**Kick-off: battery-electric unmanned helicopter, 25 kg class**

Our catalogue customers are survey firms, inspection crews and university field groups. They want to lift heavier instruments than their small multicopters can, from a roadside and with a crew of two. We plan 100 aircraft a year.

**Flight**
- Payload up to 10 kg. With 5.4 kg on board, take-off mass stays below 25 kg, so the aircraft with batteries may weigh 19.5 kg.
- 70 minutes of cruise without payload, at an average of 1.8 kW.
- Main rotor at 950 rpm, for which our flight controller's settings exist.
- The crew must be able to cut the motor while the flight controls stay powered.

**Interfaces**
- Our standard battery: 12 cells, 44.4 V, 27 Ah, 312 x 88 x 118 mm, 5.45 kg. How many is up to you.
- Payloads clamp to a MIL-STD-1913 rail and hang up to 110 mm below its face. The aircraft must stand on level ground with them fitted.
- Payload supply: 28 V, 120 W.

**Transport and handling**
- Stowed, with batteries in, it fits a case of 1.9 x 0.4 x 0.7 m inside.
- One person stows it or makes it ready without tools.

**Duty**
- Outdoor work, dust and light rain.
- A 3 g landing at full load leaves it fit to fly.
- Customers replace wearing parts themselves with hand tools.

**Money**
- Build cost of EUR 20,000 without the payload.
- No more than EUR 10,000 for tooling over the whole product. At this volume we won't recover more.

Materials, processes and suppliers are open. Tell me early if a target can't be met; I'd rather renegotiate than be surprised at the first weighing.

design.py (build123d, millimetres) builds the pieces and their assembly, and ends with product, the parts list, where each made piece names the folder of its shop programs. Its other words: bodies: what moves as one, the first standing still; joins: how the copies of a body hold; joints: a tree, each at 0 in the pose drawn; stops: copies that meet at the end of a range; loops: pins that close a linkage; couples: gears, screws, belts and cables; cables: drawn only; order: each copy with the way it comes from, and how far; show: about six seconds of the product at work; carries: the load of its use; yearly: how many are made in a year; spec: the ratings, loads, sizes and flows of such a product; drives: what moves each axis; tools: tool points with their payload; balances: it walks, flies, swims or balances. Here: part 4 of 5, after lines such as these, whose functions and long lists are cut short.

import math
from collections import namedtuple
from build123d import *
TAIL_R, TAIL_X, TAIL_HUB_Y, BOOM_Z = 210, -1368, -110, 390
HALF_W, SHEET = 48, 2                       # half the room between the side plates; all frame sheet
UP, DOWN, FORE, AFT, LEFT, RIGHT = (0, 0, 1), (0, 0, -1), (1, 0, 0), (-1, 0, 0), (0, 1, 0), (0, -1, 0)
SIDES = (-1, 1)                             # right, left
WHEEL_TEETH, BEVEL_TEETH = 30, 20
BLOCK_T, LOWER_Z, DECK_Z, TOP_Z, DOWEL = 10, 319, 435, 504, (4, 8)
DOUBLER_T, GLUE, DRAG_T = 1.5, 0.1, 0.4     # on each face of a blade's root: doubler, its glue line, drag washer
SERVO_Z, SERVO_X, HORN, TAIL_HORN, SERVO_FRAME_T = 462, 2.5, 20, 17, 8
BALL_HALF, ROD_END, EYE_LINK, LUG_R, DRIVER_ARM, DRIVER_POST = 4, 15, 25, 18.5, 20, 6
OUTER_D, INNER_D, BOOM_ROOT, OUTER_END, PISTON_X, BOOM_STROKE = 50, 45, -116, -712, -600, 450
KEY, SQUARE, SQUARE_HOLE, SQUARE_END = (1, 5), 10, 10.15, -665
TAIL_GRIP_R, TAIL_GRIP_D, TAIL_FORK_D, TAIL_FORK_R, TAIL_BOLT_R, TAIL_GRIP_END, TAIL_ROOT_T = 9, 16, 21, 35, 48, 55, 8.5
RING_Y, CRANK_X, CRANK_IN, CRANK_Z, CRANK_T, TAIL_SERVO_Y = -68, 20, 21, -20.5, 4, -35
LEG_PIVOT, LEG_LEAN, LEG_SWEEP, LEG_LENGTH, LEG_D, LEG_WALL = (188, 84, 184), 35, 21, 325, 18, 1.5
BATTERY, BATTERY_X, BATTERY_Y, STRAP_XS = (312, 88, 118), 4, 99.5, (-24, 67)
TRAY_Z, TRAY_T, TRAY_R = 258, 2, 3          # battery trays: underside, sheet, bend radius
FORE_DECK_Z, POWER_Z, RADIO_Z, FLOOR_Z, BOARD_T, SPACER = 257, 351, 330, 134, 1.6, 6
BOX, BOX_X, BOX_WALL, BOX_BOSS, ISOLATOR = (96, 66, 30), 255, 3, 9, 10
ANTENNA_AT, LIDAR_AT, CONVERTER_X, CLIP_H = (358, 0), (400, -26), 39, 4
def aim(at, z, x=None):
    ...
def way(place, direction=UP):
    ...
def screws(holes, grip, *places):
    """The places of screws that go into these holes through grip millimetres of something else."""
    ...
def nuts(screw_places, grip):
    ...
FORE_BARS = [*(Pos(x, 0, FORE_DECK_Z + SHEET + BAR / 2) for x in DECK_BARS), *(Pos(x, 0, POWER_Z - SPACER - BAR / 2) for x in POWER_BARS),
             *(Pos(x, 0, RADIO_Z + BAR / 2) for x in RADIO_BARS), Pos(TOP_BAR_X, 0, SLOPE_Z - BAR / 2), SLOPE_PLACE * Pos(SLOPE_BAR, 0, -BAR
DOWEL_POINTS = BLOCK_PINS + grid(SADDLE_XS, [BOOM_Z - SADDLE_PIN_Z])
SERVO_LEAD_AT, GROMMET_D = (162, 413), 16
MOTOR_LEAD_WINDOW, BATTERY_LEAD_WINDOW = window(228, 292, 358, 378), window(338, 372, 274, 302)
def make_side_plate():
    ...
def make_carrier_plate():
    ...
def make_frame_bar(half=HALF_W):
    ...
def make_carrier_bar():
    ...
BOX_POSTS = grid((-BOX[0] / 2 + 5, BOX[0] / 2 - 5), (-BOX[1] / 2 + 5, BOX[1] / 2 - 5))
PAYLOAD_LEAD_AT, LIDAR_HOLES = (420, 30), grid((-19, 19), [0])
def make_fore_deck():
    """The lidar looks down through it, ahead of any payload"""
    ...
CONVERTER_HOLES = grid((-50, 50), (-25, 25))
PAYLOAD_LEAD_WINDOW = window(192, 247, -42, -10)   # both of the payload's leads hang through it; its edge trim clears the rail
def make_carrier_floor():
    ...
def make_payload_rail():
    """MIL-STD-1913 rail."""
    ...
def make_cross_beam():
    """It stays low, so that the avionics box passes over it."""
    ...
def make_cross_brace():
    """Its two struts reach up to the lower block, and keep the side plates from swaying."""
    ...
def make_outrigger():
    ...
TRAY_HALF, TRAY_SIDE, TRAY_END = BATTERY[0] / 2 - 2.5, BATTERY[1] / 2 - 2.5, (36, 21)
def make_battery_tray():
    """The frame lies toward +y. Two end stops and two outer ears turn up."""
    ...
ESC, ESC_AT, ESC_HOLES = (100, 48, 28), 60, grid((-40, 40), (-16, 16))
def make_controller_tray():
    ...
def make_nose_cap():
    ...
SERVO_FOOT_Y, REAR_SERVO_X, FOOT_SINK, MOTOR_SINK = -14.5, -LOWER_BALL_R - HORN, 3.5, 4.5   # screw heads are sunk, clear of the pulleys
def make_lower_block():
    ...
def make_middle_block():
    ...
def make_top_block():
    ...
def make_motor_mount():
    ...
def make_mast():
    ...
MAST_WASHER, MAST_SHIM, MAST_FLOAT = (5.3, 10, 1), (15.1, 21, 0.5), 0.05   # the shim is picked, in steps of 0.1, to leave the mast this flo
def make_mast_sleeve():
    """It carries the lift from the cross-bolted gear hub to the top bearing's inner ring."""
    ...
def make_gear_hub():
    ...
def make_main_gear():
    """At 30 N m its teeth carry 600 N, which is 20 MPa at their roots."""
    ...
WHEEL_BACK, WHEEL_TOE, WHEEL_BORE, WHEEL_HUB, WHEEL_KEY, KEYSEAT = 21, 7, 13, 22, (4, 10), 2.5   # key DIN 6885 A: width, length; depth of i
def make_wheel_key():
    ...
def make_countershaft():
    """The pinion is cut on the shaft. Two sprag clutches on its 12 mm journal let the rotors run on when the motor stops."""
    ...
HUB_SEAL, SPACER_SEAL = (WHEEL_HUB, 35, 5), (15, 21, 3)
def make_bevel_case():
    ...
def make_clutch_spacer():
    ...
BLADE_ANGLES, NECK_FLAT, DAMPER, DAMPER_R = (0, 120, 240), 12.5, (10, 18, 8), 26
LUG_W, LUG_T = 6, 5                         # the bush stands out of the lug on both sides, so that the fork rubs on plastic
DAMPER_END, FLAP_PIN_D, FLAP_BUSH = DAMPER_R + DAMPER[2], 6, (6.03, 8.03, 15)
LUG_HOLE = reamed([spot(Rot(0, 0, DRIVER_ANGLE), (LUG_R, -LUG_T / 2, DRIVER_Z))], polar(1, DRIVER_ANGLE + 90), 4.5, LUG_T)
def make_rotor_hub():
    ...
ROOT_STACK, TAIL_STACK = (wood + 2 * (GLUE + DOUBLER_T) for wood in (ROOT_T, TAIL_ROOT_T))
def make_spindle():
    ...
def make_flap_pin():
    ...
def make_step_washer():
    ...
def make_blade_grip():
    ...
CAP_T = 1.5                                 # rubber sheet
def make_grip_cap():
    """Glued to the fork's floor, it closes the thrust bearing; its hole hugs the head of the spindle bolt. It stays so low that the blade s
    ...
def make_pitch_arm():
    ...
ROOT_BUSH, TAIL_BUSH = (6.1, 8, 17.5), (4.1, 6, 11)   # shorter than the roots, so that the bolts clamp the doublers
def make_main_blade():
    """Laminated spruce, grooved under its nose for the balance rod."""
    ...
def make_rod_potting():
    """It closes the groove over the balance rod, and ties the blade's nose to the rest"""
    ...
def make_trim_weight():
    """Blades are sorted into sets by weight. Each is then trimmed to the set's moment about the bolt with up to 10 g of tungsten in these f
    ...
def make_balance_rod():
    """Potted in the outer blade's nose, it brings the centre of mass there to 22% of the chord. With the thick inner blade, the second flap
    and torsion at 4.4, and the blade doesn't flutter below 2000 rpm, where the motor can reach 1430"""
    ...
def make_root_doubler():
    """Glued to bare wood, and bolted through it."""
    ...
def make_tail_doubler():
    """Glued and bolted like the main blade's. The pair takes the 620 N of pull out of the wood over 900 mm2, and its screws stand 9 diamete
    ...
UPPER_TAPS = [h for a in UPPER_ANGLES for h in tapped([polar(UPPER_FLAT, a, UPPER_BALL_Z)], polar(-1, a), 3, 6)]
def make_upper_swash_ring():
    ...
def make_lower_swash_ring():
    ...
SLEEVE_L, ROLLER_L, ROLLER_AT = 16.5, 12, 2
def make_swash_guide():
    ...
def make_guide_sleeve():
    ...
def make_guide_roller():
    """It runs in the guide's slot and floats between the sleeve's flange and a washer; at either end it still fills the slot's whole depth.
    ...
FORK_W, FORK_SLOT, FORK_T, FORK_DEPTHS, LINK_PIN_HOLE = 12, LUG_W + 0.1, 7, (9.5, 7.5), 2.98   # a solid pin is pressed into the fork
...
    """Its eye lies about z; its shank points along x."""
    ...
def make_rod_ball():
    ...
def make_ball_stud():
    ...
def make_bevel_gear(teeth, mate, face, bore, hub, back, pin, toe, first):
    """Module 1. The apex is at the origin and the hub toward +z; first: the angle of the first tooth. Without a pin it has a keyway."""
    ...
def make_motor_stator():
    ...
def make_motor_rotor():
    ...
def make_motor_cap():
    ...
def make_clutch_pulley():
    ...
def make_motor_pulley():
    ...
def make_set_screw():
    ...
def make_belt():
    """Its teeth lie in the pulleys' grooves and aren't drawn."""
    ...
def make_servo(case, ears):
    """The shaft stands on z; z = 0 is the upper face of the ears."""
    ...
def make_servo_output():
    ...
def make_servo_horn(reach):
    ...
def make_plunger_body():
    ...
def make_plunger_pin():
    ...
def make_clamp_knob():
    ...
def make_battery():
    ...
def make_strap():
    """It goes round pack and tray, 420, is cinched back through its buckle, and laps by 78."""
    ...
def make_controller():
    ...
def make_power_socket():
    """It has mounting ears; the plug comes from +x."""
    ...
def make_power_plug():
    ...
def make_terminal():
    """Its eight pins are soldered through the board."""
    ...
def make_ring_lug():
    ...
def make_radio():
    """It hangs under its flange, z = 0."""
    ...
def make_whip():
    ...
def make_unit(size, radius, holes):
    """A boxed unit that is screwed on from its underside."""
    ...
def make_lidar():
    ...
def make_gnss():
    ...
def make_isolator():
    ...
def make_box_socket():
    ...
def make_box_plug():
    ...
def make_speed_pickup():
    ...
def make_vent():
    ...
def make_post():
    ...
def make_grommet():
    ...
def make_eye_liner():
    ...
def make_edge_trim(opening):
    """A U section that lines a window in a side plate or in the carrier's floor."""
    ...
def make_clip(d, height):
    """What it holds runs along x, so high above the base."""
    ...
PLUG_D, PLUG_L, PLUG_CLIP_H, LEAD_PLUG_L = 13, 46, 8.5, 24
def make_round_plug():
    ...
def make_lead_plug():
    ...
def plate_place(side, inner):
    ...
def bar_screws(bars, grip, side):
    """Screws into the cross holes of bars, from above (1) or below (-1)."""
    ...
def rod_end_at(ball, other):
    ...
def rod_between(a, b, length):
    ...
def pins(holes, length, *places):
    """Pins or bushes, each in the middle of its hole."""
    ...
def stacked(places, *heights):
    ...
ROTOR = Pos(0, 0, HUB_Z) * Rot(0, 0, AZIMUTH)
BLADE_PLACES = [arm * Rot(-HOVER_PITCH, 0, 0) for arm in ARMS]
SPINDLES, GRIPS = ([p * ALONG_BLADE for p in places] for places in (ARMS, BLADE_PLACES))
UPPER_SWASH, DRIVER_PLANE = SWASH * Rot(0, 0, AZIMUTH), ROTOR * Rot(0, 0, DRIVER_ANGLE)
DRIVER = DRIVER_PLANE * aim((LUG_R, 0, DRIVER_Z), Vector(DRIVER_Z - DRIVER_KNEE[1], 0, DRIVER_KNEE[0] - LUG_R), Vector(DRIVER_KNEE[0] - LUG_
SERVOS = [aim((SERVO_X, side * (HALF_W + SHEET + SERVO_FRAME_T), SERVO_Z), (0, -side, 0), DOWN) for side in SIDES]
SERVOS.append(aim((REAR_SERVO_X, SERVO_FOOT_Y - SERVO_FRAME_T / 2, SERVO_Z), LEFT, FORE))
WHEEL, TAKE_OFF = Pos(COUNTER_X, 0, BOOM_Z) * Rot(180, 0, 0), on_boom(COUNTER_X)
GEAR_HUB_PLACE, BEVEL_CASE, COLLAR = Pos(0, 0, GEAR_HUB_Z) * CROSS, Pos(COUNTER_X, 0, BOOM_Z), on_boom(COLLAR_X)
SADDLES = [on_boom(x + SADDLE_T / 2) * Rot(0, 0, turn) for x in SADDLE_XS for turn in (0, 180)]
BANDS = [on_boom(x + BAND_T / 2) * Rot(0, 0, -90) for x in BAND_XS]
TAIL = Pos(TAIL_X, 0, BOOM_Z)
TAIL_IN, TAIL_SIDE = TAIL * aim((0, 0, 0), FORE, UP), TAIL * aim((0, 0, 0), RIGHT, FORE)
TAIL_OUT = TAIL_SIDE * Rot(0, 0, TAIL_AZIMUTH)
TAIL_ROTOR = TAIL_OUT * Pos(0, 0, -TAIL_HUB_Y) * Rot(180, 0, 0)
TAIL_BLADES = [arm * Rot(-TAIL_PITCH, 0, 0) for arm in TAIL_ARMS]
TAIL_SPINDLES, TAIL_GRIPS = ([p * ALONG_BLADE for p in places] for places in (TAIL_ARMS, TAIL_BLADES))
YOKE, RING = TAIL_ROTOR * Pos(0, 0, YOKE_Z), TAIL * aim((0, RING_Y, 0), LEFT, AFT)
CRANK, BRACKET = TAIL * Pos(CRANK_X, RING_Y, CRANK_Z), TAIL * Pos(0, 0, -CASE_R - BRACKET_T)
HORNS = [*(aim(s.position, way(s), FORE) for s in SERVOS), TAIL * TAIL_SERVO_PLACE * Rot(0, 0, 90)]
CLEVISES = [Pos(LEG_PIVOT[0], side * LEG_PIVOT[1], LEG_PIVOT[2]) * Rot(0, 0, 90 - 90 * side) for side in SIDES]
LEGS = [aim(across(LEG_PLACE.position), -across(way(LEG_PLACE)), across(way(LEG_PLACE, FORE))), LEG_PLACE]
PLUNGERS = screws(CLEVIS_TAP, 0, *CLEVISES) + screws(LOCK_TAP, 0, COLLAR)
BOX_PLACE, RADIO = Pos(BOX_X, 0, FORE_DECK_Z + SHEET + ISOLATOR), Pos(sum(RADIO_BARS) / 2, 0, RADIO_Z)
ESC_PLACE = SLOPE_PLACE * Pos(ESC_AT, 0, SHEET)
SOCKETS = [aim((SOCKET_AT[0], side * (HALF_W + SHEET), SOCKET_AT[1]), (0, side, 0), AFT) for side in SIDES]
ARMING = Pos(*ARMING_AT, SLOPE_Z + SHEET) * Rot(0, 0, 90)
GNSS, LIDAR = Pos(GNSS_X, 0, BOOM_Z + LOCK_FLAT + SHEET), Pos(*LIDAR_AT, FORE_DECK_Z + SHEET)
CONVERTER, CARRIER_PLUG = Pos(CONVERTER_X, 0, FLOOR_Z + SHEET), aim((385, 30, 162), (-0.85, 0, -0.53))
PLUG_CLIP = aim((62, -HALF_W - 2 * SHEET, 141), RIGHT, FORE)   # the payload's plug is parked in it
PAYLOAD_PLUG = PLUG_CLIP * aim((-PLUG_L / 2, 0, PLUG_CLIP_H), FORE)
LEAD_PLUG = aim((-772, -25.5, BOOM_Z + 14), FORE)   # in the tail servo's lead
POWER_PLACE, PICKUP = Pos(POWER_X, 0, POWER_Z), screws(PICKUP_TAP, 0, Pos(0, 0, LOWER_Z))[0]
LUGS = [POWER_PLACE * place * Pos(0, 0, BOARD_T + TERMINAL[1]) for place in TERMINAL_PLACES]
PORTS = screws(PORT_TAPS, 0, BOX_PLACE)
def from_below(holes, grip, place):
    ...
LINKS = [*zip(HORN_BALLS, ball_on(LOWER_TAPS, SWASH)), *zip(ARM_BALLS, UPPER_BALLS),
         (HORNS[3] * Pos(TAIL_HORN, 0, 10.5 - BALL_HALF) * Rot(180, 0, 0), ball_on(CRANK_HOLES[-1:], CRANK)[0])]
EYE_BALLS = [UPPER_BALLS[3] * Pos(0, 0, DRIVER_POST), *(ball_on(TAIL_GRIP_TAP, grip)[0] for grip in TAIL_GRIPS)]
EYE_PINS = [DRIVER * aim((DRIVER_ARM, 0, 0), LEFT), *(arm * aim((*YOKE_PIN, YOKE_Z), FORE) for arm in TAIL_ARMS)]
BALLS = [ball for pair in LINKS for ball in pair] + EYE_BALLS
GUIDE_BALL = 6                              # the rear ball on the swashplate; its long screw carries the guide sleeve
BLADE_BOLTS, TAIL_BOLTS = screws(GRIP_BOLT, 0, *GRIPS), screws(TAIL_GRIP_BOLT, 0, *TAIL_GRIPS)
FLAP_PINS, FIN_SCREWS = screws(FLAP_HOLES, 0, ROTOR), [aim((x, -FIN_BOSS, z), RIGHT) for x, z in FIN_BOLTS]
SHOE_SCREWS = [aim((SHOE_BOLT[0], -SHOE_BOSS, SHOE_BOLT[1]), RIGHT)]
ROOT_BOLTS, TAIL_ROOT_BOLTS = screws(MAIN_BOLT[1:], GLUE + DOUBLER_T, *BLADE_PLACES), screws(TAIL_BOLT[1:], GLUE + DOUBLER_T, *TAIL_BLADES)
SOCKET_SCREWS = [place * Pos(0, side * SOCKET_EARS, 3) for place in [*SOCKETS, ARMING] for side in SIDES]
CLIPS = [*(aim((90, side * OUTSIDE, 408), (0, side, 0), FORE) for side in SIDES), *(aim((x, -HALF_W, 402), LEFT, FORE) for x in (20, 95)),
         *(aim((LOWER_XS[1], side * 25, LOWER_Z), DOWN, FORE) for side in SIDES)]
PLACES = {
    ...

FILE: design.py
    "Driver arm": [DRIVER], "Driver bush": pins(LUG_HOLE, LUG_W, ROTOR), "Driver post": screws(UPPER_TAPS[3:], 0, UPPER_SWASH),
    "Link pin": pins(DRIVER_HOLES, FORK_W, DRIVER) + pins(YOKE_HOLES, FORK_W, YOKE),
    "Link eye": [aim(pin.position, ball.position - pin.position, way(pin)) for pin, ball in zip(EYE_PINS, EYE_BALLS)],
    "Rod end": [rod_end_at(a, b.position) for pair in LINKS for a, b in (pair, pair[::-1])] + [rod_end_at(ball, pin.position) for pin, ball in zip(EYE_PINS, EYE_BALLS)],
    "Rod ball": BALLS, "Ball screw": stacked(BALLS[:GUIDE_BALL - 1] + BALLS[GUIDE_BALL:], BALL_HALF),
    "Servo rod": [rod_between(*pair, SERVO_LINK) for pair in LINKS[:3]], "Pitch rod": [rod_between(*pair, PITCH_LINK) for pair in LINKS[3:]],
    "Servo frame": SERVOS, "Swash servo": SERVOS, "Swash servo output": HORNS[:3], "Servo horn": HORNS[:3], "Tail horn": HORNS[3:], "Horn screw": stacked(HORNS, 14.5),
    "Servo screw": screws(FRAME_EAR_TAPS, 2.5, *SERVOS), "Servo frame screw": screws(FRAME_FACE_TAPS, SHEET, *SERVOS[:2]),
    "Servo foot screw": screws(FRAME_FOOT_TAPS, BLOCK_T - FOOT_SINK, SERVOS[2]),
    # boom
    "Outer boom": [on_boom(BOOM_ROOT)], "Boom sleeve": [on_boom(BOOM_ROOT)], "Inner boom": [on_boom(INNER_FRONT)], "Boom saddle": SADDLES, "Saddle bolt": screws(SADDLE_CLEAR, 0, *SADDLES),
    "Boom band": BANDS, "Eye liner": [band * Pos(0, -EYE_R) for band in BANDS], "Take-off housing": [TAKE_OFF], "Take-off shaft": [TAKE_OFF], "Bevel pinion": [TAKE_OFF],
    "Shaft bearing": stacked([TAKE_OFF], *TAKE_OFF_SEATS) + stacked([TAIL_IN], *TAIL_SEATS) + stacked([TAIL_SIDE], MITRE_BACK),
    "Gear pin": pins(TAKE_OFF_PINS[:1], 14, TAKE_OFF) + pins(INPUT_PIN, 14, TAIL_IN) + pins(TAIL_SHAFT_PINS, 14, TAIL_OUT),
    "Square shaft": [on_boom(SQUARE_FRONT)], "Square pin": pins(TAKE_OFF_PINS[1:], SQUARE, TAKE_OFF), "Boom key": [on_boom(OUTER_END - 0.5) * Pos(-(INNER_D + KEY[0]) / 2, 0, 0)],
    "Boom piston": [on_boom(PISTON_X)], "Stop ring": [on_boom(OUTER_END + RING_L)], "Spline sleeve": [on_boom(SLEEVE_X)], "Sleeve bearing": [on_boom(PISTON_X - 25)],
    "Torque tube": [on_boom(TORQUE_FRONT)], "Input shaft": [TAIL_IN], "Tail housing": [TAIL_IN], "Lock collar": [COLLAR],
    "Collar screw": screws(LOCK_CLEAR[:1], 0, COLLAR), "Clamp knob": screws(LOCK_CLEAR[1:], 0, COLLAR), "Lead plug": [LEAD_PLUG],
    "Boom screw": screws(ROOT_SLEEVE_HOLE, 0, on_boom(BOOM_ROOT)) + screws(INNER_HOLES[2:], 0, on_boom(INNER_FRONT)),
    "Antenna shelf": [Pos(0, 0, BOOM_Z + LOCK_FLAT)], "Shelf screw": screws(SHELF_TAPS, SHEET, COLLAR), "GNSS antenna": [GNSS],

    "Fin": [aim((0, 0, 0), RIGHT, FORE)], "Fin fairing": [Location()], "Fairing screw": screws(FAIRING_HOLES, 0), "Fin shoe": [Location()], "Shoe screw": SHOE_SCREWS, "Shoe nut": nuts(SHOE_SCREWS, 2 * SHOE_BOSS), "Fin screw": FIN_SCREWS, "Fin nut": nuts(FIN_SCREWS, 2 * FIN_BOSS),
    # tail unit
    "Tail case": [TAIL], "Tail cover": [TAIL_SIDE], "Cover screw": screws(COVER_TAPS, 3, TAIL), "Case screw": screws(CASE_CLEAR[1:], 0, TAIL),
    "Crank bracket": [BRACKET], "Bracket bolt": screws(CASE_CLEAR[:1], BRACKET_T, TAIL), "Bracket screw": screws(BRACKET_TAP, BRACKET_T, TAIL),
    "Tail shaft": [TAIL_OUT], "Tail shaft bearing": stacked([TAIL_SIDE], -LEFT_BEARING_Y - 5), "Mitre gear": [TAIL_IN, TAIL_OUT * Rot(0, 0, 90)],
    "Tail hub": TAIL_SPINDLES[:1], "Tail grip": TAIL_GRIPS, "Tail grip bearing": stacked(TAIL_GRIPS, TAIL_GRIP_R, TAIL_OUTER_R),
    "Tail shim": stacked(TAIL_GRIPS, TAIL_THRUST_R - 0.5), "Tail thrust race": stacked(TAIL_GRIPS, TAIL_THRUST_R), "Tail thrust cage": stacked(TAIL_GRIPS, TAIL_THRUST_R + 1.2),
    "Washer": stacked(TAIL_GRIPS, TAIL_SPINDLE_END) + stacked([CRANK], CRANK_T + 0.1) + stacked([BALLS[GUIDE_BALL - 1]], BALL_HALF + SLEEVE_L),
    "Pivot screw": stacked(TAIL_GRIPS, TAIL_SPINDLE_END + 0.5), "Tail cap": stacked(TAIL_GRIPS, TAIL_FORK_R - 0.2 - CAP_T), "Crank screw": stacked([CRANK], CRANK_T + 0.6),
    "Tail blade": TAIL_BLADES, "Tail blade bolt": TAIL_BOLTS, "Tail blade nut": nuts(TAIL_BOLTS, 2 * TAIL_FORK_FLAT),
    "Tail bush": [blade * Pos(TAIL_BOLT_R, 0, -TAIL_BUSH[2] / 2) for blade in TAIL_BLADES], "Tail doubler": stacked(TAIL_BLADES, -TAIL_STACK / 2, TAIL_ROOT_T / 2 + GLUE),
    "Tail drag washer": stacked([blade * Pos(TAIL_BOLT_R, 0) for blade in TAIL_BLADES], -TAIL_STACK / 2 - DRAG_T, TAIL_STACK / 2),
    "Tail root screw": TAIL_ROOT_BOLTS, "Tail root nut": nuts(TAIL_ROOT_BOLTS, TAIL_STACK),
    "Pitch slider": [TAIL_ROTOR], "Pitch yoke": [YOKE], "Slider bearing": stacked([RING], -2.5), "Slider ring": [RING], "Ball stud": screws(RING_TAP, 0, RING),
    "Bellcrank": [CRANK], "Crank bush": stacked([CRANK], -0.5), "Servo saddle": [TAIL], "Tail servo": [TAIL * TAIL_SERVO_PLACE], "Tail servo output": HORNS[3:],
    "Tail servo screw": screws(TAIL_SERVO_HOLES, 2.5, TAIL),
    # legs
    "Leg clevis": CLEVISES, "Clevis screw": screws(CLEVIS_CLEAR, 0, *CLEVISES), "Leg knuckle": LEGS,
    "Leg tube": [leg * aim((LEG_TUBE_START, 0, 0), FORE, LEFT) for leg in LEGS], "Foot screw": [leg * aim((LEG_LENGTH - FOOT_SCREW, LEG_D / 2, 0), LEFT) for leg in LEGS], "Right foot": [Pos(FOOT_AT.X, -FOOT_AT.Y)], "Left foot": [Pos(FOOT_AT.X, FOOT_AT.Y)],
    "Hinge pin": pins(CLEVIS_PINS[:1], HINGE_PIN, *CLEVISES), "Stop pin": pins(CLEVIS_PINS[1:], HINGE_PIN, *CLEVISES), "Plunger body": PLUNGERS, "Plunger pin": PLUNGERS,
    # electrics
    "Battery": [Pos(BATTERY_X, side * BATTERY_Y, TRAY_Z + TRAY_T) for side in SIDES], "Battery strap": [Pos(x, side * BATTERY_Y, TRAY_Z) for side in SIDES for x in STRAP_XS],
    "Battery socket": SOCKETS, "Battery plug": SOCKETS, "Arming socket": [ARMING], "Arming plug": [ARMING],
    "Socket screw": SOCKET_SCREWS, "Socket nut": nuts(SOCKET_SCREWS, 3 + SHEET), "Speed controller": [ESC_PLACE],
    "Unit screw": from_below(ESC_HOLES, SHEET, ESC_PLACE) + from_below(CONVERTER_HOLES, SHEET, CONVERTER) + from_below(LIDAR_HOLES, SHEET, LIDAR)
    + from_below(GNSS_HOLES, SHEET, GNSS) + from_below(BOX_POSTS, SHEET, BOX_PLACE * Pos(0, 0, -ISOLATOR)),
    "Power board": [POWER_PLACE], "Terminal guard": stacked([POWER_PLACE], BOARD_T), "Board spacer": bar_screws(FORE_BARS[3:5], 0, 1),
    "Power terminal": stacked(LUGS, -TERMINAL[1]), "Ring lug": LUGS, "Terminal screw": stacked(LUGS, LUG[1]),
    "Power board screw": bar_screws(FORE_BARS[3:4], SPACER + BOARD_T, 1) + bar_screws(FORE_BARS[4:5], SPACER + BOARD_T + GUARD_FOOT, 1),
    "Avionics box": [BOX_PLACE], "Box gasket": stacked([BOX_PLACE], BOX[2]), "Box lid": stacked([BOX_PLACE], LID_Z), "Box vent": screws(VENT_TAP, 0, BOX_PLACE),
    "Lid screw": screws(LID_TAPS, LID_T, BOX_PLACE), "Autopilot board": stacked([BOX_PLACE], BOX_BOSS), "Autopilot screw": screws(PILOT_TAPS, BOARD_T, BOX_PLACE),
    "Isolator": [BOX_PLACE * Pos(x, y, -ISOLATOR) for x, y in BOX_POSTS], "Box socket": PORTS, "Box plug": PORTS,
    "Radio": [RADIO], "Whip antenna": [Pos(*ANTENNA_AT, FORE_DECK_Z)], "Antenna nut": [Pos(*ANTENNA_AT, FORE_DECK_Z + SHEET)],
    "Payload converter": [CONVERTER], "Lidar": [LIDAR], "Carrier connector": [CARRIER_PLUG], "Payload plug": [PAYLOAD_PLUG], "Plug clip": [PLUG_CLIP],
    "Grommet": [*(plate_place(side, HALF_W) * Pos(*SERVO_LEAD_AT) for side in SIDES), Pos(*PAYLOAD_LEAD_AT, FORE_DECK_Z)], "Cable clip": CLIPS,
    "Edge trim": [plate_place(side, HALF_W) for side in SIDES], "Long edge trim": [plate_place(-1, HALF_W)], "Floor edge trim": [Pos(0, 0, FLOOR_Z)],
}
BEARING_SIZES = {"Mast bearing": "6902", "Countershaft bearing": "6900", "Grip bearing": "6800", "Swash bearing": "6806", "Shaft bearing": "688",
                 "Sleeve bearing": "6803", "Tail shaft bearing": "686", "Tail grip bearing": "685", "Slider bearing": "6800"}
for bearing in BEARING_SIZES:
    PLACES[bearing + " inner"] = PLACES[bearing + " outer"] = PLACES.pop(bearing)
CAP_SCREWS = {"Gear screw": (4, 16), "Outrigger screw": (3, 20), "Clamp screw": (3, 12), "Motor screw": (4, 12), "Housing screw": (3, 8), "Spindle bolt": (6, 14),
              "Arm screw": (3, 10), "Guide screw": (3, 10), "Guide bolt": (3, 30), "Ball screw": (3, 12), "Servo screw": (3, 10), "Collar screw": (4, 16),
              "Servo foot screw": (3, 12), "Saddle bolt": (4, 30), "Cover screw": (3, 8), "Case screw": (3, 12), "Bracket bolt": (3, 16), "Bracket screw": (3, 8),
              "Pivot screw": (3, 8), "Crank screw": (3, 10), "Clevis screw": (4, 14), "Socket screw": (3, 10), "Power board screw": (3, 16)}
BUTTON_SCREWS = {"Frame screw": (4, 10), "Radio bar screw": (4, 10), "Top bar screw": (4, 10), "Saddle screw": (5, 10), "Carrier screw": (4, 10), "Lap screw": (4, 12), "Brace screw": (3, 8),
                 "Deck screw": (3, 8), "Rail screw": (3, 8), "Horn screw": (3, 6), "Servo frame screw": (3, 8), "Shelf screw": (3, 5), "Unit screw": (3, 8), "Lid screw": (3, 8),
                 "Autopilot screw": (3, 6), "Swash screw": (3, 6), "Flap screw": (3, 6), "Root screw": (3, 25), "Boom screw": (3, 5), "Fin screw": (4, 35), "Shoe screw": (3, 20),
                 "Tail root screw": (3, 16), "Terminal screw": (5, 8)}
SHANK_BOLTS = {"Blade bolt": (6, 38, 26), "Tail blade bolt": (4, 25, 17.5), "Mast bolt": (5, 35, 23.5)}   # size, length, plain shank
LOCK_NUTS = {"Mast nut": 5, "Blade nut": 6, "Root nut": 3, "Tail root nut": 3, "Tail blade nut": 4, "Fin nut": 4, "Shoe nut": 3, "Socket nut": 3, "Antenna nut": 6}
SPRING_PINS = {"Gear pin": (3, 14), "Square pin": (3, SQUARE), "Stop pin": (6, HINGE_PIN)}
SOLID_PINS = {"Dowel": DOWEL, "Link pin": (3, FORK_W), "Hinge pin": (8, HINGE_PIN)}


def placed(name, piece):
    return [place * piece for place in PLACES[name]]


def fastener(name):
    for sizes, make in ((CAP_SCREWS, make_cap_screw), (SHANK_BOLTS, make_cap_screw), (BUTTON_SCREWS, make_button_screw), (SPRING_PINS, make_spring_pin), (SOLID_PINS, make_dowel)):
        if name in sizes:
            return placed(name, make(*sizes[name][:2]))
    return placed(name, make_lock_nut(LOCK_NUTS[name]))


def ring(name):
    bearing, _, which = name.rpartition(" ")
    return placed(name, (make_inner_ring if which == "inner" else make_outer_ring)(BEARING_SIZES[bearing]))


if __name__ == "__main__":
    assembly = Compound(children=[
        *placed("Side plate", make_side_plate()),  # Side plate
        *placed("Carrier plate", make_carrier_plate()),  # Carrier plate
        *placed("Frame bar", make_frame_bar()),  # Frame bar
        *placed("Carrier bar", make_carrier_bar()),  # Carrier bar
        *placed("Fore deck", make_fore_deck()),  # Fore deck
        *placed("Carrier floor", make_carrier_floor()),  # Carrier floor
        *placed("Payload rail", make_payload_rail()),  # Payload rail
        *placed("Cross brace", make_cross_brace()),  # Cross brace
        *placed("Cross beam", make_cross_beam()),  # Cross beam
        *placed("Outrigger", make_outrigger()),  # Outrigger
        *placed("Battery tray", make_battery_tray()),  # Battery tray
        *placed("Controller tray", make_controller_tray()),  # Controller tray
        *placed("Nose cap", make_nose_cap()),  # Nose cap
        *fastener("Frame screw"),  # Frame screw
        *fastener("Radio bar screw"),  # Radio bar screw
        *fastener("Top bar screw"),  # Top bar screw
        *fastener("Dowel"),  # Dowel
        *placed("Fitted screw", make_fitted_screw()),  # Fitted screw
        *fastener("Saddle screw"),  # Saddle screw
        *fastener("Carrier screw"),  # Carrier screw
        *fastener("Lap screw"),  # Lap screw
        *fastener("Brace screw"),  # Brace screw
        *fastener("Outrigger screw"),  # Outrigger screw
        *placed("Tray screw", make_countersunk_screw()),  # Tray screw
        *fastener("Deck screw"),  # Deck screw
        *fastener("Rail screw"),  # Rail screw
        *placed("Nose screw", make_tapping_screw()),  # Nose screw
        *placed("Lower block", make_lower_block()),  # Lower block
        *placed("Middle block", make_middle_block()),  # Middle block
        *placed("Top block", make_top_block()),  # Top block
        *placed("Motor mount", make_motor_mount()),  # Motor mount
        *placed("Mast", make_mast()),  # Mast
        *placed("Mast plug", make_mast_plug()),  # Mast plug
        *placed("Mast shim", make_washer(*MAST_SHIM)),  # Mast shim
        *placed("Mast sleeve", make_mast_sleeve()),  # Mast sleeve
        *placed("Speed pickup", make_speed_pickup()),  # Speed pickup
        *placed("Gear hub", make_gear_hub()),  # Gear hub
        *placed("Main gear", make_main_gear()),  # Main gear
        *placed("Gear sleeve", make_washer(4.2, 6, 8)),  # Gear sleeve
        *placed("Gear washer", make_washer(4.3, 9, 0.8)),  # Gear washer
        *fastener("Gear screw"),  # Gear screw
        *fastener("Mast bolt"),  # Mast bolt
        *placed("Mast washer", make_washer(*MAST_WASHER)),  # Mast washer
        *fastener("Mast nut"),  # Mast nut
        *fastener("Clamp screw"),  # Clamp screw
        *placed("Countershaft", make_countershaft()),  # Countershaft
        *placed("Bevel wheel", make_bevel_gear(WHEEL_TEETH, BEVEL_TEETH, 5.5, WHEEL_BORE, WHEEL_HUB, WHEEL_BACK, None, WHEEL_TOE, 0)),  # Bevel wheel
        *placed("Wheel key", make_wheel_key()),  # Wheel key
        *placed("Bevel case", make_bevel_case()),  # Bevel case
        *placed("Hub seal", make_rubber_ring(*HUB_SEAL)),  # Hub seal
        *placed("Spacer seal", make_rubber_ring(*SPACER_SEAL)),  # Spacer seal
        *fastener("Housing screw"),  # Housing screw
        *placed("Clutch spacer", make_clutch_spacer()),  # Clutch spacer
        *placed("Sprag clutch", make_clutch()),  # Sprag clutch
        *placed("Clutch pulley", make_clutch_pulley()),  # Clutch pulley
        *placed("Belt", make_belt()),  # Belt
        *placed("Motor stator", make_motor_stator()),  # Motor stator
        *placed("Motor rotor", make_motor_rotor()),  # Motor rotor
        *placed("Motor cap", make_motor_cap()),  # Motor cap
        *placed("Motor pulley", make_motor_pulley()),  # Motor pulley
        *placed("Pulley set screw", make_set_screw()),  # Pulley set screw
        *fastener("Motor screw"),  # Motor screw
        *placed("Rotor hub", make_rotor_hub()),  # Rotor hub
        *placed("Spindle", make_spindle()),  # Spindle
        *placed("Flap bush", make_washer(*FLAP_BUSH)),  # Flap bush
        *placed("Flap pin", make_flap_pin()),  # Flap pin
        *placed("Flap washer", make_washer(3.2, 9, 0.8)),  # Flap washer
        *fastener("Flap screw"),  # Flap screw
        *placed("Damper", make_rubber_ring(*DAMPER)),  # Damper
        *placed("Step washer", make_step_washer()),  # Step washer
        *placed("Blade grip", make_blade_grip()),  # Blade grip
        *placed("Grip shim", make_washer(14, 18, 0.5)),  # Grip shim
        *placed("Thrust race", make_washer(10.2, 18, 1.5)),  # Thrust race
        *placed("Thrust cage", make_washer(10, 17.8, 4)),  # Thrust cage
        *placed("Spindle washer", make_washer(6.4, 18, 1.6)),  # Spindle washer
        *fastener("Spindle bolt"),  # Spindle bolt
        *placed("Grip cap", make_grip_cap()),  # Grip cap
        *placed("Pitch arm", make_pitch_arm()),  # Pitch arm
        *fastener("Arm screw"),  # Arm screw
        *placed("Main blade", make_main_blade()),  # Main blade
        *placed("Root doubler", make_root_doubler()),  # Root doubler
        *placed("Drag washer", make_washer(6.2, 22, DRAG_T)),  # Drag washer
        *placed("Balance rod", make_balance_rod()),  # Balance rod
        *placed("Root bush", make_washer(*ROOT_BUSH)),  # Root bush
        *fastener("Root screw"),  # Root screw
        *fastener("Root nut"),  # Root nut
        *placed("Rod potting", make_rod_potting()),  # Rod potting
        *placed("Trim weight", make_trim_weight()),  # Trim weight
        *fastener("Blade bolt"),  # Blade bolt
        *fastener("Blade nut"),  # Blade nut
        *placed("Swash ball", make_swash_ball()),  # Swash ball
        *placed("Swash race", make_swash_race()),  # Swash race
        *placed("Snap ring", make_snap_ring()),  # Snap ring
        *placed("Upper swash ring", make_upper_swash_ring()),  # Upper swash ring
        *placed("Lower swash ring", make_lower_swash_ring()),  # Lower swash ring
        *placed("Swash washer", make_washer(3.2, 7, 0.5)),  # Swash washer
        *fastener("Swash screw"),  # Swash screw
        *placed("Swash guide", make_swash_guide()),  # Swash guide
        *fastener("Guide screw"),  # Guide screw
        *placed("Guide sleeve", make_guide_sleeve()),  # Guide sleeve
        *placed("Guide roller", make_guide_roller()),  # Guide roller
        *fastener("Guide bolt"),  # Guide bolt
        *placed("Driver arm", make_driver_arm()),  # Driver arm
        *placed("Driver bush", make_washer(3.05, 4.54, LUG_W)),  # Driver bush
        *placed("Driver post", make_post()),  # Driver post
        *fastener("Link pin"),  # Link pin
        *placed("Link eye", make_link_eye()),  # Link eye
        *placed("Rod end", make_rod_end()),  # Rod end
        *placed("Rod ball", make_rod_ball()),  # Rod ball
        *fastener("Ball screw"),  # Ball screw
        *placed("Servo rod", make_servo_rod()),  # Servo rod
        *placed("Pitch rod", make_pitch_rod()),  # Pitch rod
        *placed("Servo frame", make_servo_frame()),  # Servo frame
        *placed("Swash servo", make_servo(SERVO_CASE, SERVO_EARS)),  # Swash servo
        *placed("Swash servo output", make_servo_output()),  # Swash servo output
        *placed("Servo horn", make_servo_horn(HORN)),  # Servo horn
        *placed("Tail horn", make_servo_horn(TAIL_HORN)),  # Tail horn
        *fastener("Horn screw"),  # Horn screw
        *fastener("Servo screw"),  # Servo screw
        *fastener("Servo frame screw"),  # Servo frame screw
        *fastener("Servo foot screw"),  # Servo foot screw
        *placed("Outer boom", make_outer_boom()),  # Outer boom
        *placed("Boom sleeve", make_boom_sleeve()),  # Boom sleeve
        *placed("Inner boom", make_inner_boom()),  # Inner boom
        *placed("Boom saddle", make_boom_saddle()),  # Boom saddle
        *fastener("Saddle bolt"),  # Saddle bolt
        *placed("Boom band", make_boom_band()),  # Boom band
        *placed("Eye liner", make_eye_liner()),  # Eye liner
        *placed("Take-off housing", make_take_off_housing()),  # Take-off housing
        *placed("Take-off shaft", make_take_off_shaft()),  # Take-off shaft
        *placed("Bevel pinion", make_bevel_gear(BEVEL_TEETH, WHEEL_TEETH, 5.5, 8, 16, PINION_BACK, PINION_PIN, 10.4, 9)),  # Bevel pinion
        *fastener("Gear pin"),  # Gear pin
        *placed("Square shaft", make_square_shaft()),  # Square shaft
        *fastener("Square pin"),  # Square pin
        *placed("Boom key", make_boom_key()),  # Boom key
        *placed("Boom piston", make_boom_piston()),  # Boom piston
        *placed("Stop ring", make_stop_ring()),  # Stop ring
        *placed("Spline sleeve", make_spline_sleeve()),  # Spline sleeve
        *placed("Torque tube", make_torque_tube()),  # Torque tube
        *placed("Input shaft", make_input_shaft()),  # Input shaft
        *placed("Tail housing", make_tail_housing()),  # Tail housing
        *placed("Lock collar", make_lock_collar()),  # Lock collar
        *fastener("Collar screw"),  # Collar screw
        *placed("Clamp knob", make_clamp_knob()),  # Clamp knob
        *fastener("Boom screw"),  # Boom screw
        *placed("Lead plug", make_lead_plug()),  # Lead plug
        *placed("Antenna shelf", make_antenna_shelf()),  # Antenna shelf
        *fastener("Shelf screw"),  # Shelf screw
        *placed("GNSS antenna", make_gnss()),  # GNSS antenna
        *placed("Fin", make_fin()),  # Fin
        *placed("Fin fairing", make_fin_fairing()),  # Fin fairing
        *placed("Fairing screw", make_tapping_screw(6.5)),  # Fairing screw
        *placed("Fin shoe", make_fin_shoe()),  # Fin shoe
        *fastener("Fin screw"),  # Fin screw
        *fastener("Fin nut"),  # Fin nut
        *fastener("Shoe screw"),  # Shoe screw
        *fastener("Shoe nut"),  # Shoe nut
        *placed("Tail case", make_tail_case()),  # Tail case
        *placed("Tail cover", make_tail_cover()),  # Tail cover
        *fastener("Cover screw"),  # Cover screw
        *fastener("Case screw"),  # Case screw
        *placed("Crank bracket", make_crank_bracket()),  # Crank bracket
        *fastener("Bracket bolt"),  # Bracket bolt
        *fastener("Bracket screw"),  # Bracket screw
        *placed("Tail shaft", make_tail_shaft()),  # Tail shaft
        *placed("Mitre gear", make_bevel_gear(BEVEL_TEETH, BEVEL_TEETH, 4.3, 8, 16, MITRE_BACK, MITRE_PIN, 7.1, 9)),  # Mitre gear
        *placed("Tail hub", make_tail_hub()),  # Tail hub
        *placed("Tail grip", make_tail_grip()),  # Tail grip
        *placed("Tail shim", make_washer(8, 10.5, 0.5)),  # Tail shim
        *placed("Tail thrust race", make_washer(5.2, 12, 1.2)),  # Tail thrust race
        *placed("Tail thrust cage", make_washer(5, 11.8, 2.8)),  # Tail thrust cage
        *placed("Washer", make_washer(3.2, 7, 0.5)),  # Washer
        *fastener("Pivot screw"),  # Pivot screw
        *placed("Tail cap", make_tail_cap()),  # Tail cap
        *placed("Tail blade", make_tail_blade()),  # Tail blade
        *placed("Tail bush", make_washer(*TAIL_BUSH)),  # Tail bush
        *placed("Tail doubler", make_tail_doubler()),  # Tail doubler
        *placed("Tail drag washer", make_washer(4.2, 14, DRAG_T)),  # Tail drag washer
        *fastener("Tail root screw"),  # Tail root screw
        *fastener("Tail root nut"),  # Tail root nut
        *fastener("Tail blade bolt"),  # Tail blade bolt
        *fastener("Tail blade nut"),  # Tail blade nut
        *placed("Pitch slider", make_pitch_slider()),  # Pitch slider
        *placed("Pitch yoke", make_pitch_yoke()),  # Pitch yoke
        *placed("Slider ring", make_slider_ring()),  # Slider ring
        *placed("Ball stud", make_ball_stud()),  # Ball stud
        *placed("Bellcrank", make_bellcrank()),  # Bellcrank
        *placed("Crank bush", make_crank_bush()),  # Crank bush
        *fastener("Crank screw"),  # Crank screw
        *placed("Servo saddle", make_servo_saddle()),  # Servo saddle
        *placed("Tail servo", make_servo(SERVO_CASE, SERVO_EARS)),  # Tail servo
        *placed("Tail servo output", make_servo_output()),  # Tail servo output
        *placed("Tail servo screw", make_tapping_screw()),  # Tail servo screw
        *placed("Leg clevis", make_leg_clevis()),  # Leg clevis
        *fastener("Clevis screw"),  # Clevis screw
        *placed("Leg knuckle", make_leg_knuckle()),  # Leg knuckle
        *placed("Leg tube", make_leg_tube()),  # Leg tube
        *placed("Right foot", make_right_foot()),  # Right foot
        *placed("Left foot", make_left_foot()),  # Left foot
        *placed("Foot screw", make_tapping_screw()),  # Foot screw
        *fastener("Hinge pin"),  # Hinge pin
        *fastener("Stop pin"),  # Stop pin
        *placed("Plunger body", make_plunger_body()),  # Plunger body
        *placed("Plunger pin", make_plunger_pin()),  # Plunger pin
        *placed("Battery", make_battery()),  # Battery
        *placed("Battery strap", make_strap()),  # Battery strap
        *placed("Battery socket", make_power_socket()),  # Battery socket
        *placed("Battery plug", make_power_plug()),  # Battery plug
        *placed("Arming socket", make_power_socket()),  # Arming socket
        *placed("Arming plug", make_power_plug()),  # Arming plug
        *fastener("Socket screw"),  # Socket screw
        *fastener("Socket nut"),  # Socket nut
        *placed("Speed controller", make_controller()),  # Speed controller
        *fastener("Unit screw"),  # Unit screw
        *placed("Power board", make_power_board()),  # Power board
        *placed("Terminal guard", make_terminal_guard()),  # Terminal guard
        *placed("Power terminal", make_terminal()),  # Power terminal
        *placed("Ring lug", make_ring_lug()),  # Ring lug
        *fastener("Terminal screw"),  # Terminal screw
        *placed("Board spacer", make_washer(3.2, 7, SPACER)),  # Board spacer
        *fastener("Power board screw"),  # Power board screw
        *placed("Avionics box", make_avionics_box()),  # Avionics box
        *placed("Box gasket", make_box_gasket()),  # Box gasket
        *placed("Box lid", make_box_lid()),  # Box lid
        *fastener("Lid screw"),  # Lid screw
        *placed("Autopilot board", make_autopilot_board()),  # Autopilot board
        *fastener("Autopilot screw"),  # Autopilot screw
        *placed("Isolator", make_isolator()),  # Isolator
        *placed("Box socket", make_box_socket()),  # Box socket
        *placed("Box plug", make_box_plug()),  # Box plug
        *placed("Box vent", make_vent()),  # Box vent
        *placed("Grommet", make_grommet()),  # Grommet
        *placed("Edge trim", make_edge_trim(BATTERY_LEAD_WINDOW)),  # Edge trim
        *placed("Long edge trim", make_edge_trim(MOTOR_LEAD_WINDOW)),  # Long edge trim
        *placed("Floor edge trim", make_edge_trim(PAYLOAD_LEAD_WINDOW)),  # Floor edge trim
        *placed("Cable clip", make_clip(3.6, CLIP_H)),  # Cable clip
        *placed("Radio", make_radio()),  # Radio
        *placed("Whip antenna", make_whip()),  # Whip antenna
        *fastener("Antenna nut"),  # Antenna nut
        *placed("Payload converter", make_unit((116, 66, 52), 5, CONVERTER_HOLES)),  # Payload converter
        *placed("Lidar", make_lidar()),  # Lidar
        *placed("Carrier connector", make_round_plug()),  # Carrier connector
        *placed("Payload plug", make_round_plug()),  # Payload plug
        *placed("Plug clip", make_clip(PLUG_D, PLUG_CLIP_H)),  # Plug clip
        *ring("Mast bearing inner"),  # Mast bearing inner
        *ring("Mast bearing outer"),  # Mast bearing outer
        *ring("Countershaft bearing inner"),  # Countershaft bearing inner
        *ring("Countershaft bearing outer"),  # Countershaft bearing outer
        *ring("Grip bearing inner"),  # Grip bearing inner
        *ring("Grip bearing outer"),  # Grip bearing outer
        *ring("Swash bearing inner"),  # Swash bearing inner
        *ring("Swash bearing outer"),  # Swash bearing outer
        *ring("Shaft bearing inner"),  # Shaft bearing inner
        *ring("Shaft bearing outer"),  # Shaft bearing outer
        *ring("Sleeve bearing inner"),  # Sleeve bearing inner
        *ring("Sleeve bearing outer"),  # Sleeve bearing outer
        *ring("Tail shaft bearing inner"),  # Tail shaft bearing inner
        *ring("Tail shaft bearing outer"),  # Tail shaft bearing outer
        *ring("Tail grip bearing inner"),  # Tail grip bearing inner
        *ring("Tail grip bearing outer"),  # Tail grip bearing outer
        *ring("Slider bearing inner"),  # Slider bearing inner
        *ring("Slider bearing outer"),  # Slider bearing outer
    ])


# ---------------------------------------------------------------- the product
def n(name, *numbers):
    """The names of these copies, or of all."""
    return [f"{name}-{k}" for k in numbers or range(1, len(PLACES[name]) + 1)]


def every(*names):
    return [copy for name in names for copy in n(name)]


def both(bearing, k):
    return n(bearing + " inner", k) + n(bearing + " outer", k)


def xyz(v):
    return [round(c, 4) for c in Vector(v)]


def place_of(copy):
    name, _, k = copy.rpartition("-")
    return PLACES[name][int(k) - 1]


def put(copies, direction, travel=40):
    return [{"put": copies if isinstance(copies, list) else [copies], "from": xyz(direction), "travel": travel}]


def first(*copies):
    return [{"put": list(copies)}]


def along(copies, own=UP, travel=40):
    """Each copy comes along its own axis; those that come the same way share a step."""
    ways = {}
    for copy in copies:
        ways.setdefault(tuple(xyz(way(place_of(copy), own))), []).append(copy)
    return [step for direction, some in ways.items() for step in put(some, direction, travel)]


def unit(copies, own=UP, travel=40):
    return put(copies, way(place_of(copies[0]), own), travel)


def group(name, *steps):
    return [{"group": name, "steps": [step for some in steps for step in some]}]


def ball_screw(k):
    return n("Ball screw", k - (k > GUIDE_BALL)) if k != GUIDE_BALL else every("Guide sleeve", "Guide bolt") + n("Washer", 4)


def ball(k):
    return n("Rod ball", k) + ball_screw(k)


RODS = every("Servo rod", "Pitch rod")
LINK_NAMES = [*(f"servo link {k}" for k in (1, 2, 3)), *(f"pitch link {k}" for k in (1, 2, 3)), "tail pushrod"]
EYE_NAMES = ["driver link", "tail link 1", "tail link 2"]


def rod_end(k):
    return unit(n("Rod end", k) + n("Rod ball", k), AFT, 12)


def link(k):
    return group(LINK_NAMES[k - 1], first(RODS[k - 1]), rod_end(2 * k - 1), rod_end(2 * k))


def eye_link(k):
    return group(EYE_NAMES[k - 1], first(f"Link eye-{k}"), rod_end(14 + k))

def link_on(k):
    """The link goes on with its first ball."""
    return link(k) + put("@" + LINK_NAMES[k - 1], way(BALLS[2 * k - 2]), 15) + along(ball_screw(2 * k - 1), UP, 15)


def servo(k):
    return (unit(n("Swash servo", k) + n("Swash servo output", k), DOWN) + along(n("Servo screw", *range(4 * k - 3, 4 * k + 1)))
            + along(n("Servo horn", k)) + along(n("Horn screw", k)) + link_on(k))


def side_group(k):
    return group(f"side {k}", first(f"Side plate-{k}"), along(n("Servo frame", k), DOWN), along(n("Servo frame screw", 2 * k - 1, 2 * k)), servo(k),
                 along(n("Battery socket", k)), along(n("Socket screw", 2 * k - 1, 2 * k)), along(n("Socket nut", 2 * k - 1, 2 * k)),
                 along(n("Grommet", k) + n("Edge trim", k) + n("Long edge trim") * (k == 1), UP, 10), along(n("Cable clip", *((1, 3, 4), (2,))[k - 1]), UP, 10))


def half_of(name, k):
    count = len(PLACES[name]) // 2
    return n(name, *range((k - 1) * count + 1, k * count + 1))


def dowels(*numbers):
    """These dowels, counted along one side, on both sides."""
    return along(n("Dowel", *(k + side for side in (0, len(DOWEL_POINTS)) for k in numbers)), UP, 15)


def saddle(k):
    return (group(f"saddle {k}", first(f"Boom saddle-{2 * k}"), dowels(5 + k), put(f"Boom saddle-{2 * k - 1}", UP), along(n("Saddle bolt", 2 * k - 1, 2 * k)))
            + put(f"@saddle {k}", RIGHT, 120))


def spindle(k):
    return (group(f"spindle {k}", first(f"Spindle-{k}"), along(n("Flap bush", k), UP, 20)) + put(f"@spindle {k}", way(SPINDLES[k - 1]))
            + along(n("Flap pin", k), UP, 26) + along(n("Flap washer", k), UP, 10) + along(n("Flap screw", k), UP, 10))


def root(k, doubler, bush, screw, nut, washer):
    faces = lambda name: along(n(name, 2 * k - 1), DOWN) + along(n(name, 2 * k))
    return faces(doubler) + along(n(bush, k)) + along(n(screw, 2 * k - 1, 2 * k)) + along(n(nut, 2 * k - 1, 2 * k)) + faces(washer)


def tail_blade(k):
    return group(f"tail blade {k}", first(f"Tail blade-{k}"), root(k, "Tail doubler", "Tail bush", "Tail root screw", "Tail root nut", "Tail drag washer")) + put(f"@tail blade {k}", way(TAIL_GRIPS[k - 1]))


def main_grip(k):
    return (group(f"grip {k}", first(f"Blade grip-{k}"), unit(both("Grip bearing", 2 * k - 1), DOWN), unit(both("Grip bearing", 2 * k), UP, 70), along(n("Grip shim", k), UP, 70),
                  unit(n("Thrust race", k) + n("Thrust cage", k), UP, 70), along(n("Pitch arm", k), RIGHT), along(n("Arm screw", 2 * k - 1, 2 * k)), link_on(3 + k))
            + put(f"@grip {k}", way(GRIPS[k - 1]), 70) + along(n("Spindle washer", k), UP, 60) + along(n("Spindle bolt", k), UP, 70) + along(n("Grip cap", k), UP, 60))


def tail_grip(k):
    return (group(f"tail grip {k}", first(f"Tail grip-{k}"), unit(both("Tail grip bearing", 2 * k - 1), DOWN), unit(both("Tail grip bearing", 2 * k)), along(n("Tail shim", k)),
                  unit(n("Tail thrust race", k) + n("Tail thrust cage", k)))
            + put(f"@tail grip {k}", way(TAIL_GRIPS[k - 1])) + along(n("Washer", k)) + along(n("Pivot screw", k)) + along(n("Tail cap", k)))


def main_blade(k):
    return (group(f"blade {k}", first(f"Main blade-{k}"), root(k, "Root doubler", "Root bush", "Root screw", "Root nut", "Drag washer"), put(f"Balance rod-{k}", way(BLADE_PLACES[k - 1], DOWN), 15),
                  [{"put": n("Rod potting", k) + n("Trim weight", 2 * k - 1, 2 * k), "in_place": "poured"}])
            + put(f"@blade {k}", way(GRIPS[k - 1]), 60) + along(n("Blade bolt", k), UP, 50) + along(n("Blade nut", k)))


FEET = ["Right foot-1", "Left foot-1"]


def leg(k):
    outward = way(LEGS[k - 1], FORE)
    return (group(f"leg {k}", first(f"Leg knuckle-{k}"), put(f"Leg tube-{k}", outward, 60), put(FEET[k - 1], outward), along(n("Foot screw", k)))
            + put(f"@leg {k}", outward, 70) + along(n("Hinge pin", k) + n("Stop pin", k)) + unit(n("Plunger body", k) + n("Plunger pin", k), UP, 20))


ORDER = [
    *first("Lower block-1"), *dowels(1, 2), *unit(both("Mast bearing", 1)), *along(n("Cable clip", 5, 6)),
    *group("countershaft", first("Countershaft-1"), unit(both("Countershaft bearing", 1), DOWN), along(n("Wheel key"), UP, 10),
           group("bevel case", first("Bevel case-1"), dowels(4, 5), put("Spacer seal-1", UP), group("wheel", first("Bevel wheel-1"), put("Hub seal-1", DOWN)), put("@wheel", DOWN)),
           put("@bevel case", UP, 90), put("Clutch spacer-1", UP, 80),
           group("pulley", first("Clutch pulley-1"), put("Sprag clutch-2", DOWN), put("Sprag clutch-1", DOWN)), put("@pulley", UP, 50), unit(both("Countershaft bearing", 2))),
    *put("@countershaft", UP),
    *group("main gear", first("Gear hub-1"), put("Main gear-1", UP, 60), along(n("Gear sleeve")), along(n("Gear washer")), along(n("Gear screw"))), *put("@main gear", FORE, 90),
    *along(n("Speed pickup"), UP, 25), {"put": ["Belt-1"], "in_place": "wound"},
    *group("middle block", first("Middle block-1"), put("Servo frame-3", UP), along(n("Servo foot screw")), servo(3)),
    *put("@middle block", UP), *put("Mast-1", UP, 240), *along(n("Mast washer"), UP, 10), *along(n("Mast bolt", 1), UP, 50), *along(n("Mast nut", 1)),
    *put("Mast shim-1", UP, 240), *put("Mast sleeve-1", UP, 240),
    *group("top block", first("Top block-1"), dowels(3), unit(both("Mast bearing", 2), DOWN)), *put("@top block", UP, 120),
    *side_group(2), *put("@side 2", LEFT, 60),
    *group("motor", first("Motor mount-1"), put(every("Motor stator", "Motor rotor", "Motor cap"), UP, 60), along(n("Motor screw")), put("Motor pulley-1", DOWN, 50), along(n("Pulley set screw"))),
    {"put": ["@motor"], "path": [[-25, 0, 0], [0, 0, 130]]}, *saddle(1), *saddle(2),
    *group("fore deck", first("Fore deck-1"), along(n("Grommet", 3)), put(n("Frame bar", 1, 2, 3), UP), along(n("Deck screw", *range(1, 7))), put("Whip antenna-1", DOWN), along(n("Antenna nut")),
           along(n("Lidar")), along(n("Unit screw", 9, 10))), *put("@fore deck", RIGHT, 120), *put(n("Frame bar", 4, 5), RIGHT, 120),
    *along(half_of("Fitted screw", 2) + half_of("Frame screw", 2)), *side_group(1), *put("@side 1", RIGHT, 60), *along(half_of("Fitted screw", 1) + half_of("Frame screw", 1)),
    *group("avionics", first("Avionics box-1"), along(every("Box socket", "Box vent")), put("Autopilot board-1", UP), along(n("Autopilot screw")), put("Box gasket-1", UP), put("Box lid-1", UP),
           along(n("Lid screw")), put(n("Isolator"), DOWN)),
    {"put": ["@avionics"], "path": [[0, 0, 10], [-158, 0, 0], [0, -100, 0]]}, *along(n("Unit screw", 13, 14, 15, 16)), *along(n("Box plug"), UP, 12),
    *along(n("Board spacer")), *group("power board", first("Power board-1"), put(n("Power terminal"), UP, 10)), *put("@power board", UP, 110), *put("Terminal guard-1", UP, 110),
    *along(n("Power board screw")), *put(n("Ring lug"), UP), *along(n("Terminal screw")),
    *group("radio", first("Radio-1"), put(n("Frame bar", 6, 7), UP), along(n("Deck screw", 13, 14, 15, 16))), *put("@radio", UP, 80), *along(n("Radio bar screw")),
    *group("controller", first("Controller tray-1"), along(n("Arming socket")), along(n("Socket screw", 5, 6)), along(n("Socket nut", 5, 6)), along(n("Speed controller")),
           along(n("Unit screw", 1, 2, 3, 4)), along(n("Frame bar", 8, 9), DOWN), along(n("Deck screw", 17, 18, 19, 20))), *put("@controller", UP, 100), *along(n("Top bar screw")),
    *put("Nose cap-1", FORE, 100), *along(n("Nose screw")),
    *group("tail drive", first("Tail housing-1"), unit(both("Shaft bearing", 3), DOWN), unit(both("Shaft bearing", 4)), put("Input shaft-1", FORE, 70), put("Mitre gear-1", AFT),
           along(n("Gear pin", 2)), put("Torque tube-1", FORE), put("Spline sleeve-1", FORE)),
    *group("inner boom", first("Inner boom-1"), put("Boom key-1", DOWN), put("Lock collar-1", FORE, 140), put("Stop ring-1", FORE, 120), put("Servo saddle-1", RIGHT),
           group("piston", first("Boom piston-1"), unit(both("Sleeve bearing", 1))), put("@piston", FORE, 50), put("@tail drive", AFT, 760), along(n("Boom screw", 2, 3, 4))),
    *group("take-off", first("Take-off housing-1"), unit(both("Shaft bearing", 1), DOWN), unit(both("Shaft bearing", 2)),
           group("square shaft", first("Take-off shaft-1"), put("Square shaft-1", AFT), along(n("Square pin"))), put("@square shaft", AFT, 90),
           put("Bevel pinion-1", FORE), along(n("Gear pin", 1))), *put("@take-off", AFT, 100), *along(n("Housing screw")),
    *group("boom", first("Outer boom-1"), put("Boom sleeve-1", FORE, 80), put("Boom band-1", AFT, 440), put("Boom band-2", AFT, 340), along(n("Clamp screw")), along(n("Eye liner"), UP, 15),
           put("Fin fairing-1", AFT, 260), along(n("Fairing screw"), UP, 10),
           group("fin", first("Fin-1"), put("Fin shoe-1", Vector(-170, 0, -302).normalized()), along(n("Shoe screw")), along(n("Shoe nut"))), put("@fin", DOWN, 60), along(n("Fin screw")), along(n("Fin nut"))),
    *put("@boom", AFT, 560), *along(n("Boom screw", 1)), *along(n("Saddle screw")), *put("@inner boom", AFT, 130), *along(every("Collar screw", "Clamp knob")),
    *group("antenna", first("Antenna shelf-1"), put("GNSS antenna-1", UP), along(n("Unit screw", 11, 12))), *put("@antenna", UP), *along(n("Shelf screw")),
    *unit(n("Plunger body", 3) + n("Plunger pin", 3), UP, 20),
    *put("Tail case-1", AFT), *along(n("Case screw")), *unit(both("Tail shaft bearing", 1), UP, 50),
    *group("tail shaft", first("Tail shaft-1"), put("Mitre gear-2", LEFT, 50), along(n("Gear pin", 3))), *put("@tail shaft", RIGHT, 50),
    *group("tail cover", first("Tail cover-1"), unit(both("Shaft bearing", 5), DOWN)), *put("@tail cover", RIGHT, 120), *along(n("Cover screw")),
    *group("slider", first("Pitch slider-1"), group("slider ring", first("Slider ring-1"), unit(both("Slider bearing", 1)), along(n("Ball stud"))), put("@slider ring", LEFT), put("Pitch yoke-1", RIGHT),
           eye_link(2), put("@tail link 1", RIGHT), eye_link(3), put("@tail link 2", RIGHT), along(n("Link pin", 3, 4))), *put("@slider", RIGHT, 70),
    *put("Tail hub-1", RIGHT), *along(n("Gear pin", 4)), *tail_grip(1), *tail_grip(2), *along(ball_screw(16) + ball_screw(17)),
    *put(every("Tail servo", "Tail servo output"), DOWN, 50), *along(n("Tail servo screw")),
    *group("bellcrank", first("Crank bracket-1"), put("Crank bush-1", UP), put("Bellcrank-1", UP), along(n("Washer", 3)), along(n("Crank screw")),
           link(7), put("@tail pushrod", UP, 15), along(ball_screw(14))), *put("@bellcrank", DOWN),
    *along(every("Bracket bolt", "Bracket screw")), *along(n("Tail horn")), *along(n("Horn screw", 4)), *along(ball_screw(13)),
    *tail_blade(1), *tail_blade(2), *along(n("Tail blade bolt"), UP, 30), *along(n("Tail blade nut"), UP, 15),
    *put(n("Frame bar", 10, 11), DOWN), *put(every("Cross brace", "Cross beam"), DOWN, 100), *along(n("Brace screw")),
    *group("carrier", first("Carrier floor-1"), along(n("Floor edge trim"), UP, 10), put("Payload rail-1", DOWN), along(n("Rail screw")), along(n("Payload converter")),
           along(n("Unit screw", 5, 6, 7, 8)), put(n("Carrier bar", 1, 2, 3), UP), along(n("Deck screw", *range(7, 13))), put("Carrier plate-2", LEFT), put(n("Carrier bar", 4, 5, 6, 7), RIGHT, 120),
           put("Carrier plate-1", RIGHT), along(n("Carrier screw")), along(n("Plug clip")), along(n("Leg clevis"), LEFT), along(n("Clevis screw")), leg(1), leg(2)),
    *put("@carrier", DOWN, 60), *along(n("Lap screw")), *along(n("Outrigger"), LEFT), *along(n("Outrigger screw")), *along(n("Battery tray"), RIGHT), *along(n("Tray screw")),
    *group("swashplate", first("Upper swash ring-1"), put(every("Swash ball", "Swash race"), DOWN), put("Snap ring-1", DOWN, 10), along(n("Driver post")),
           group("lower ring", first("Lower swash ring-1"), unit(both("Swash bearing", 1)), along(n("Swash washer")), along(n("Swash screw"))), put("@lower ring", DOWN)),
    *put("@swashplate", UP, 90), *along(ball_screw(2) + ball_screw(4)), *along(n("Guide sleeve")), *along(n("Guide roller")), *along(n("Washer", 4)), *along(n("Guide bolt")),
    *put("Swash guide-1", AFT, 20), *along(n("Guide screw")),
    *group("head", first("Rotor hub-1"), along(n("Driver bush"), UP, 10), spindle(1), spindle(2), spindle(3), along(n("Damper"), UP, 50), along(n("Step washer"), UP, 50),
           main_grip(1), main_grip(2), main_grip(3),
           along(n("Driver arm"), FORE), along(n("Link pin", 1), UP, 13), eye_link(1), put("@driver link", DOWN), along(n("Link pin", 2), UP, 13)),
    *put("@head", UP, 80), *along(n("Mast bolt", 2)), *along(n("Mast nut", 2), UP, 15), *along(n("Mast plug")), *along(ball_screw(8) + ball_screw(10) + ball_screw(12) + ball_screw(15)),
    *main_blade(1), *main_blade(2), *main_blade(3),
    {"put": n("Battery"), "path": [[0, 0, TRAY_END[1] + 1], [-330, 0, 0]]}, {"put": n("Battery strap"), "in_place": "tied"}, *along(n("Arming plug"), FORE, 15),
    *({"put": n("Battery plug", k + 1), "path": [[-10, 0, 0], [0, side * 120, 0]]} for k, side in enumerate(SIDES)),
    *put("Carrier connector-1", DOWN), *put("Payload plug-1", AFT), *put("Lead plug-1", RIGHT),
]

INNER, OUTER = (lambda bearing, *k: n(bearing + " inner", *k)), (lambda bearing, *k: n(bearing + " outer", *k))
BODIES = {
    "frame": ["Side plate-1"],
    "rotor": every("Mast", "Mast plug", "Mast shim", "Mast washer", "Mast sleeve", "Gear hub", "Main gear", "Gear sleeve", "Gear washer", "Gear screw", "Mast bolt", "Mast nut", "Rotor hub", "Spindle", "Damper", "Step washer",
                   "Flap bush", "Flap pin", "Flap washer", "Flap screw", "Thrust cage", "Spindle washer", "Spindle bolt", "Driver bush") + INNER("Mast bearing") + INNER("Grip bearing"),
    "countershaft": every("Countershaft", "Bevel wheel", "Wheel key", "Clutch spacer", "Sprag clutch", "Clutch pulley") + INNER("Countershaft bearing"),
    "motor rotor": every("Motor rotor", "Motor cap", "Motor pulley", "Pulley set screw"),
    **{f"blade {k}": [*n("Blade grip", k), *n("Grip cap", k), *n("Grip shim", k), *n("Thrust race", k), *n("Pitch arm", k), *n("Arm screw", 2 * k - 1, 2 * k), *n("Main blade", k), *ball(5 + 2 * k),
                      *(copy for name in ("Root doubler", "Drag washer", "Root screw", "Root nut", "Trim weight") for copy in n(name, 2 * k - 1, 2 * k)),
                      *n("Root bush", k), *n("Balance rod", k), *n("Rod potting", k), *n("Blade bolt", k), *n("Blade nut", k), *OUTER("Grip bearing", 2 * k - 1, 2 * k)] for k in (1, 2, 3)},
    "swash ball": n("Swash ball"),
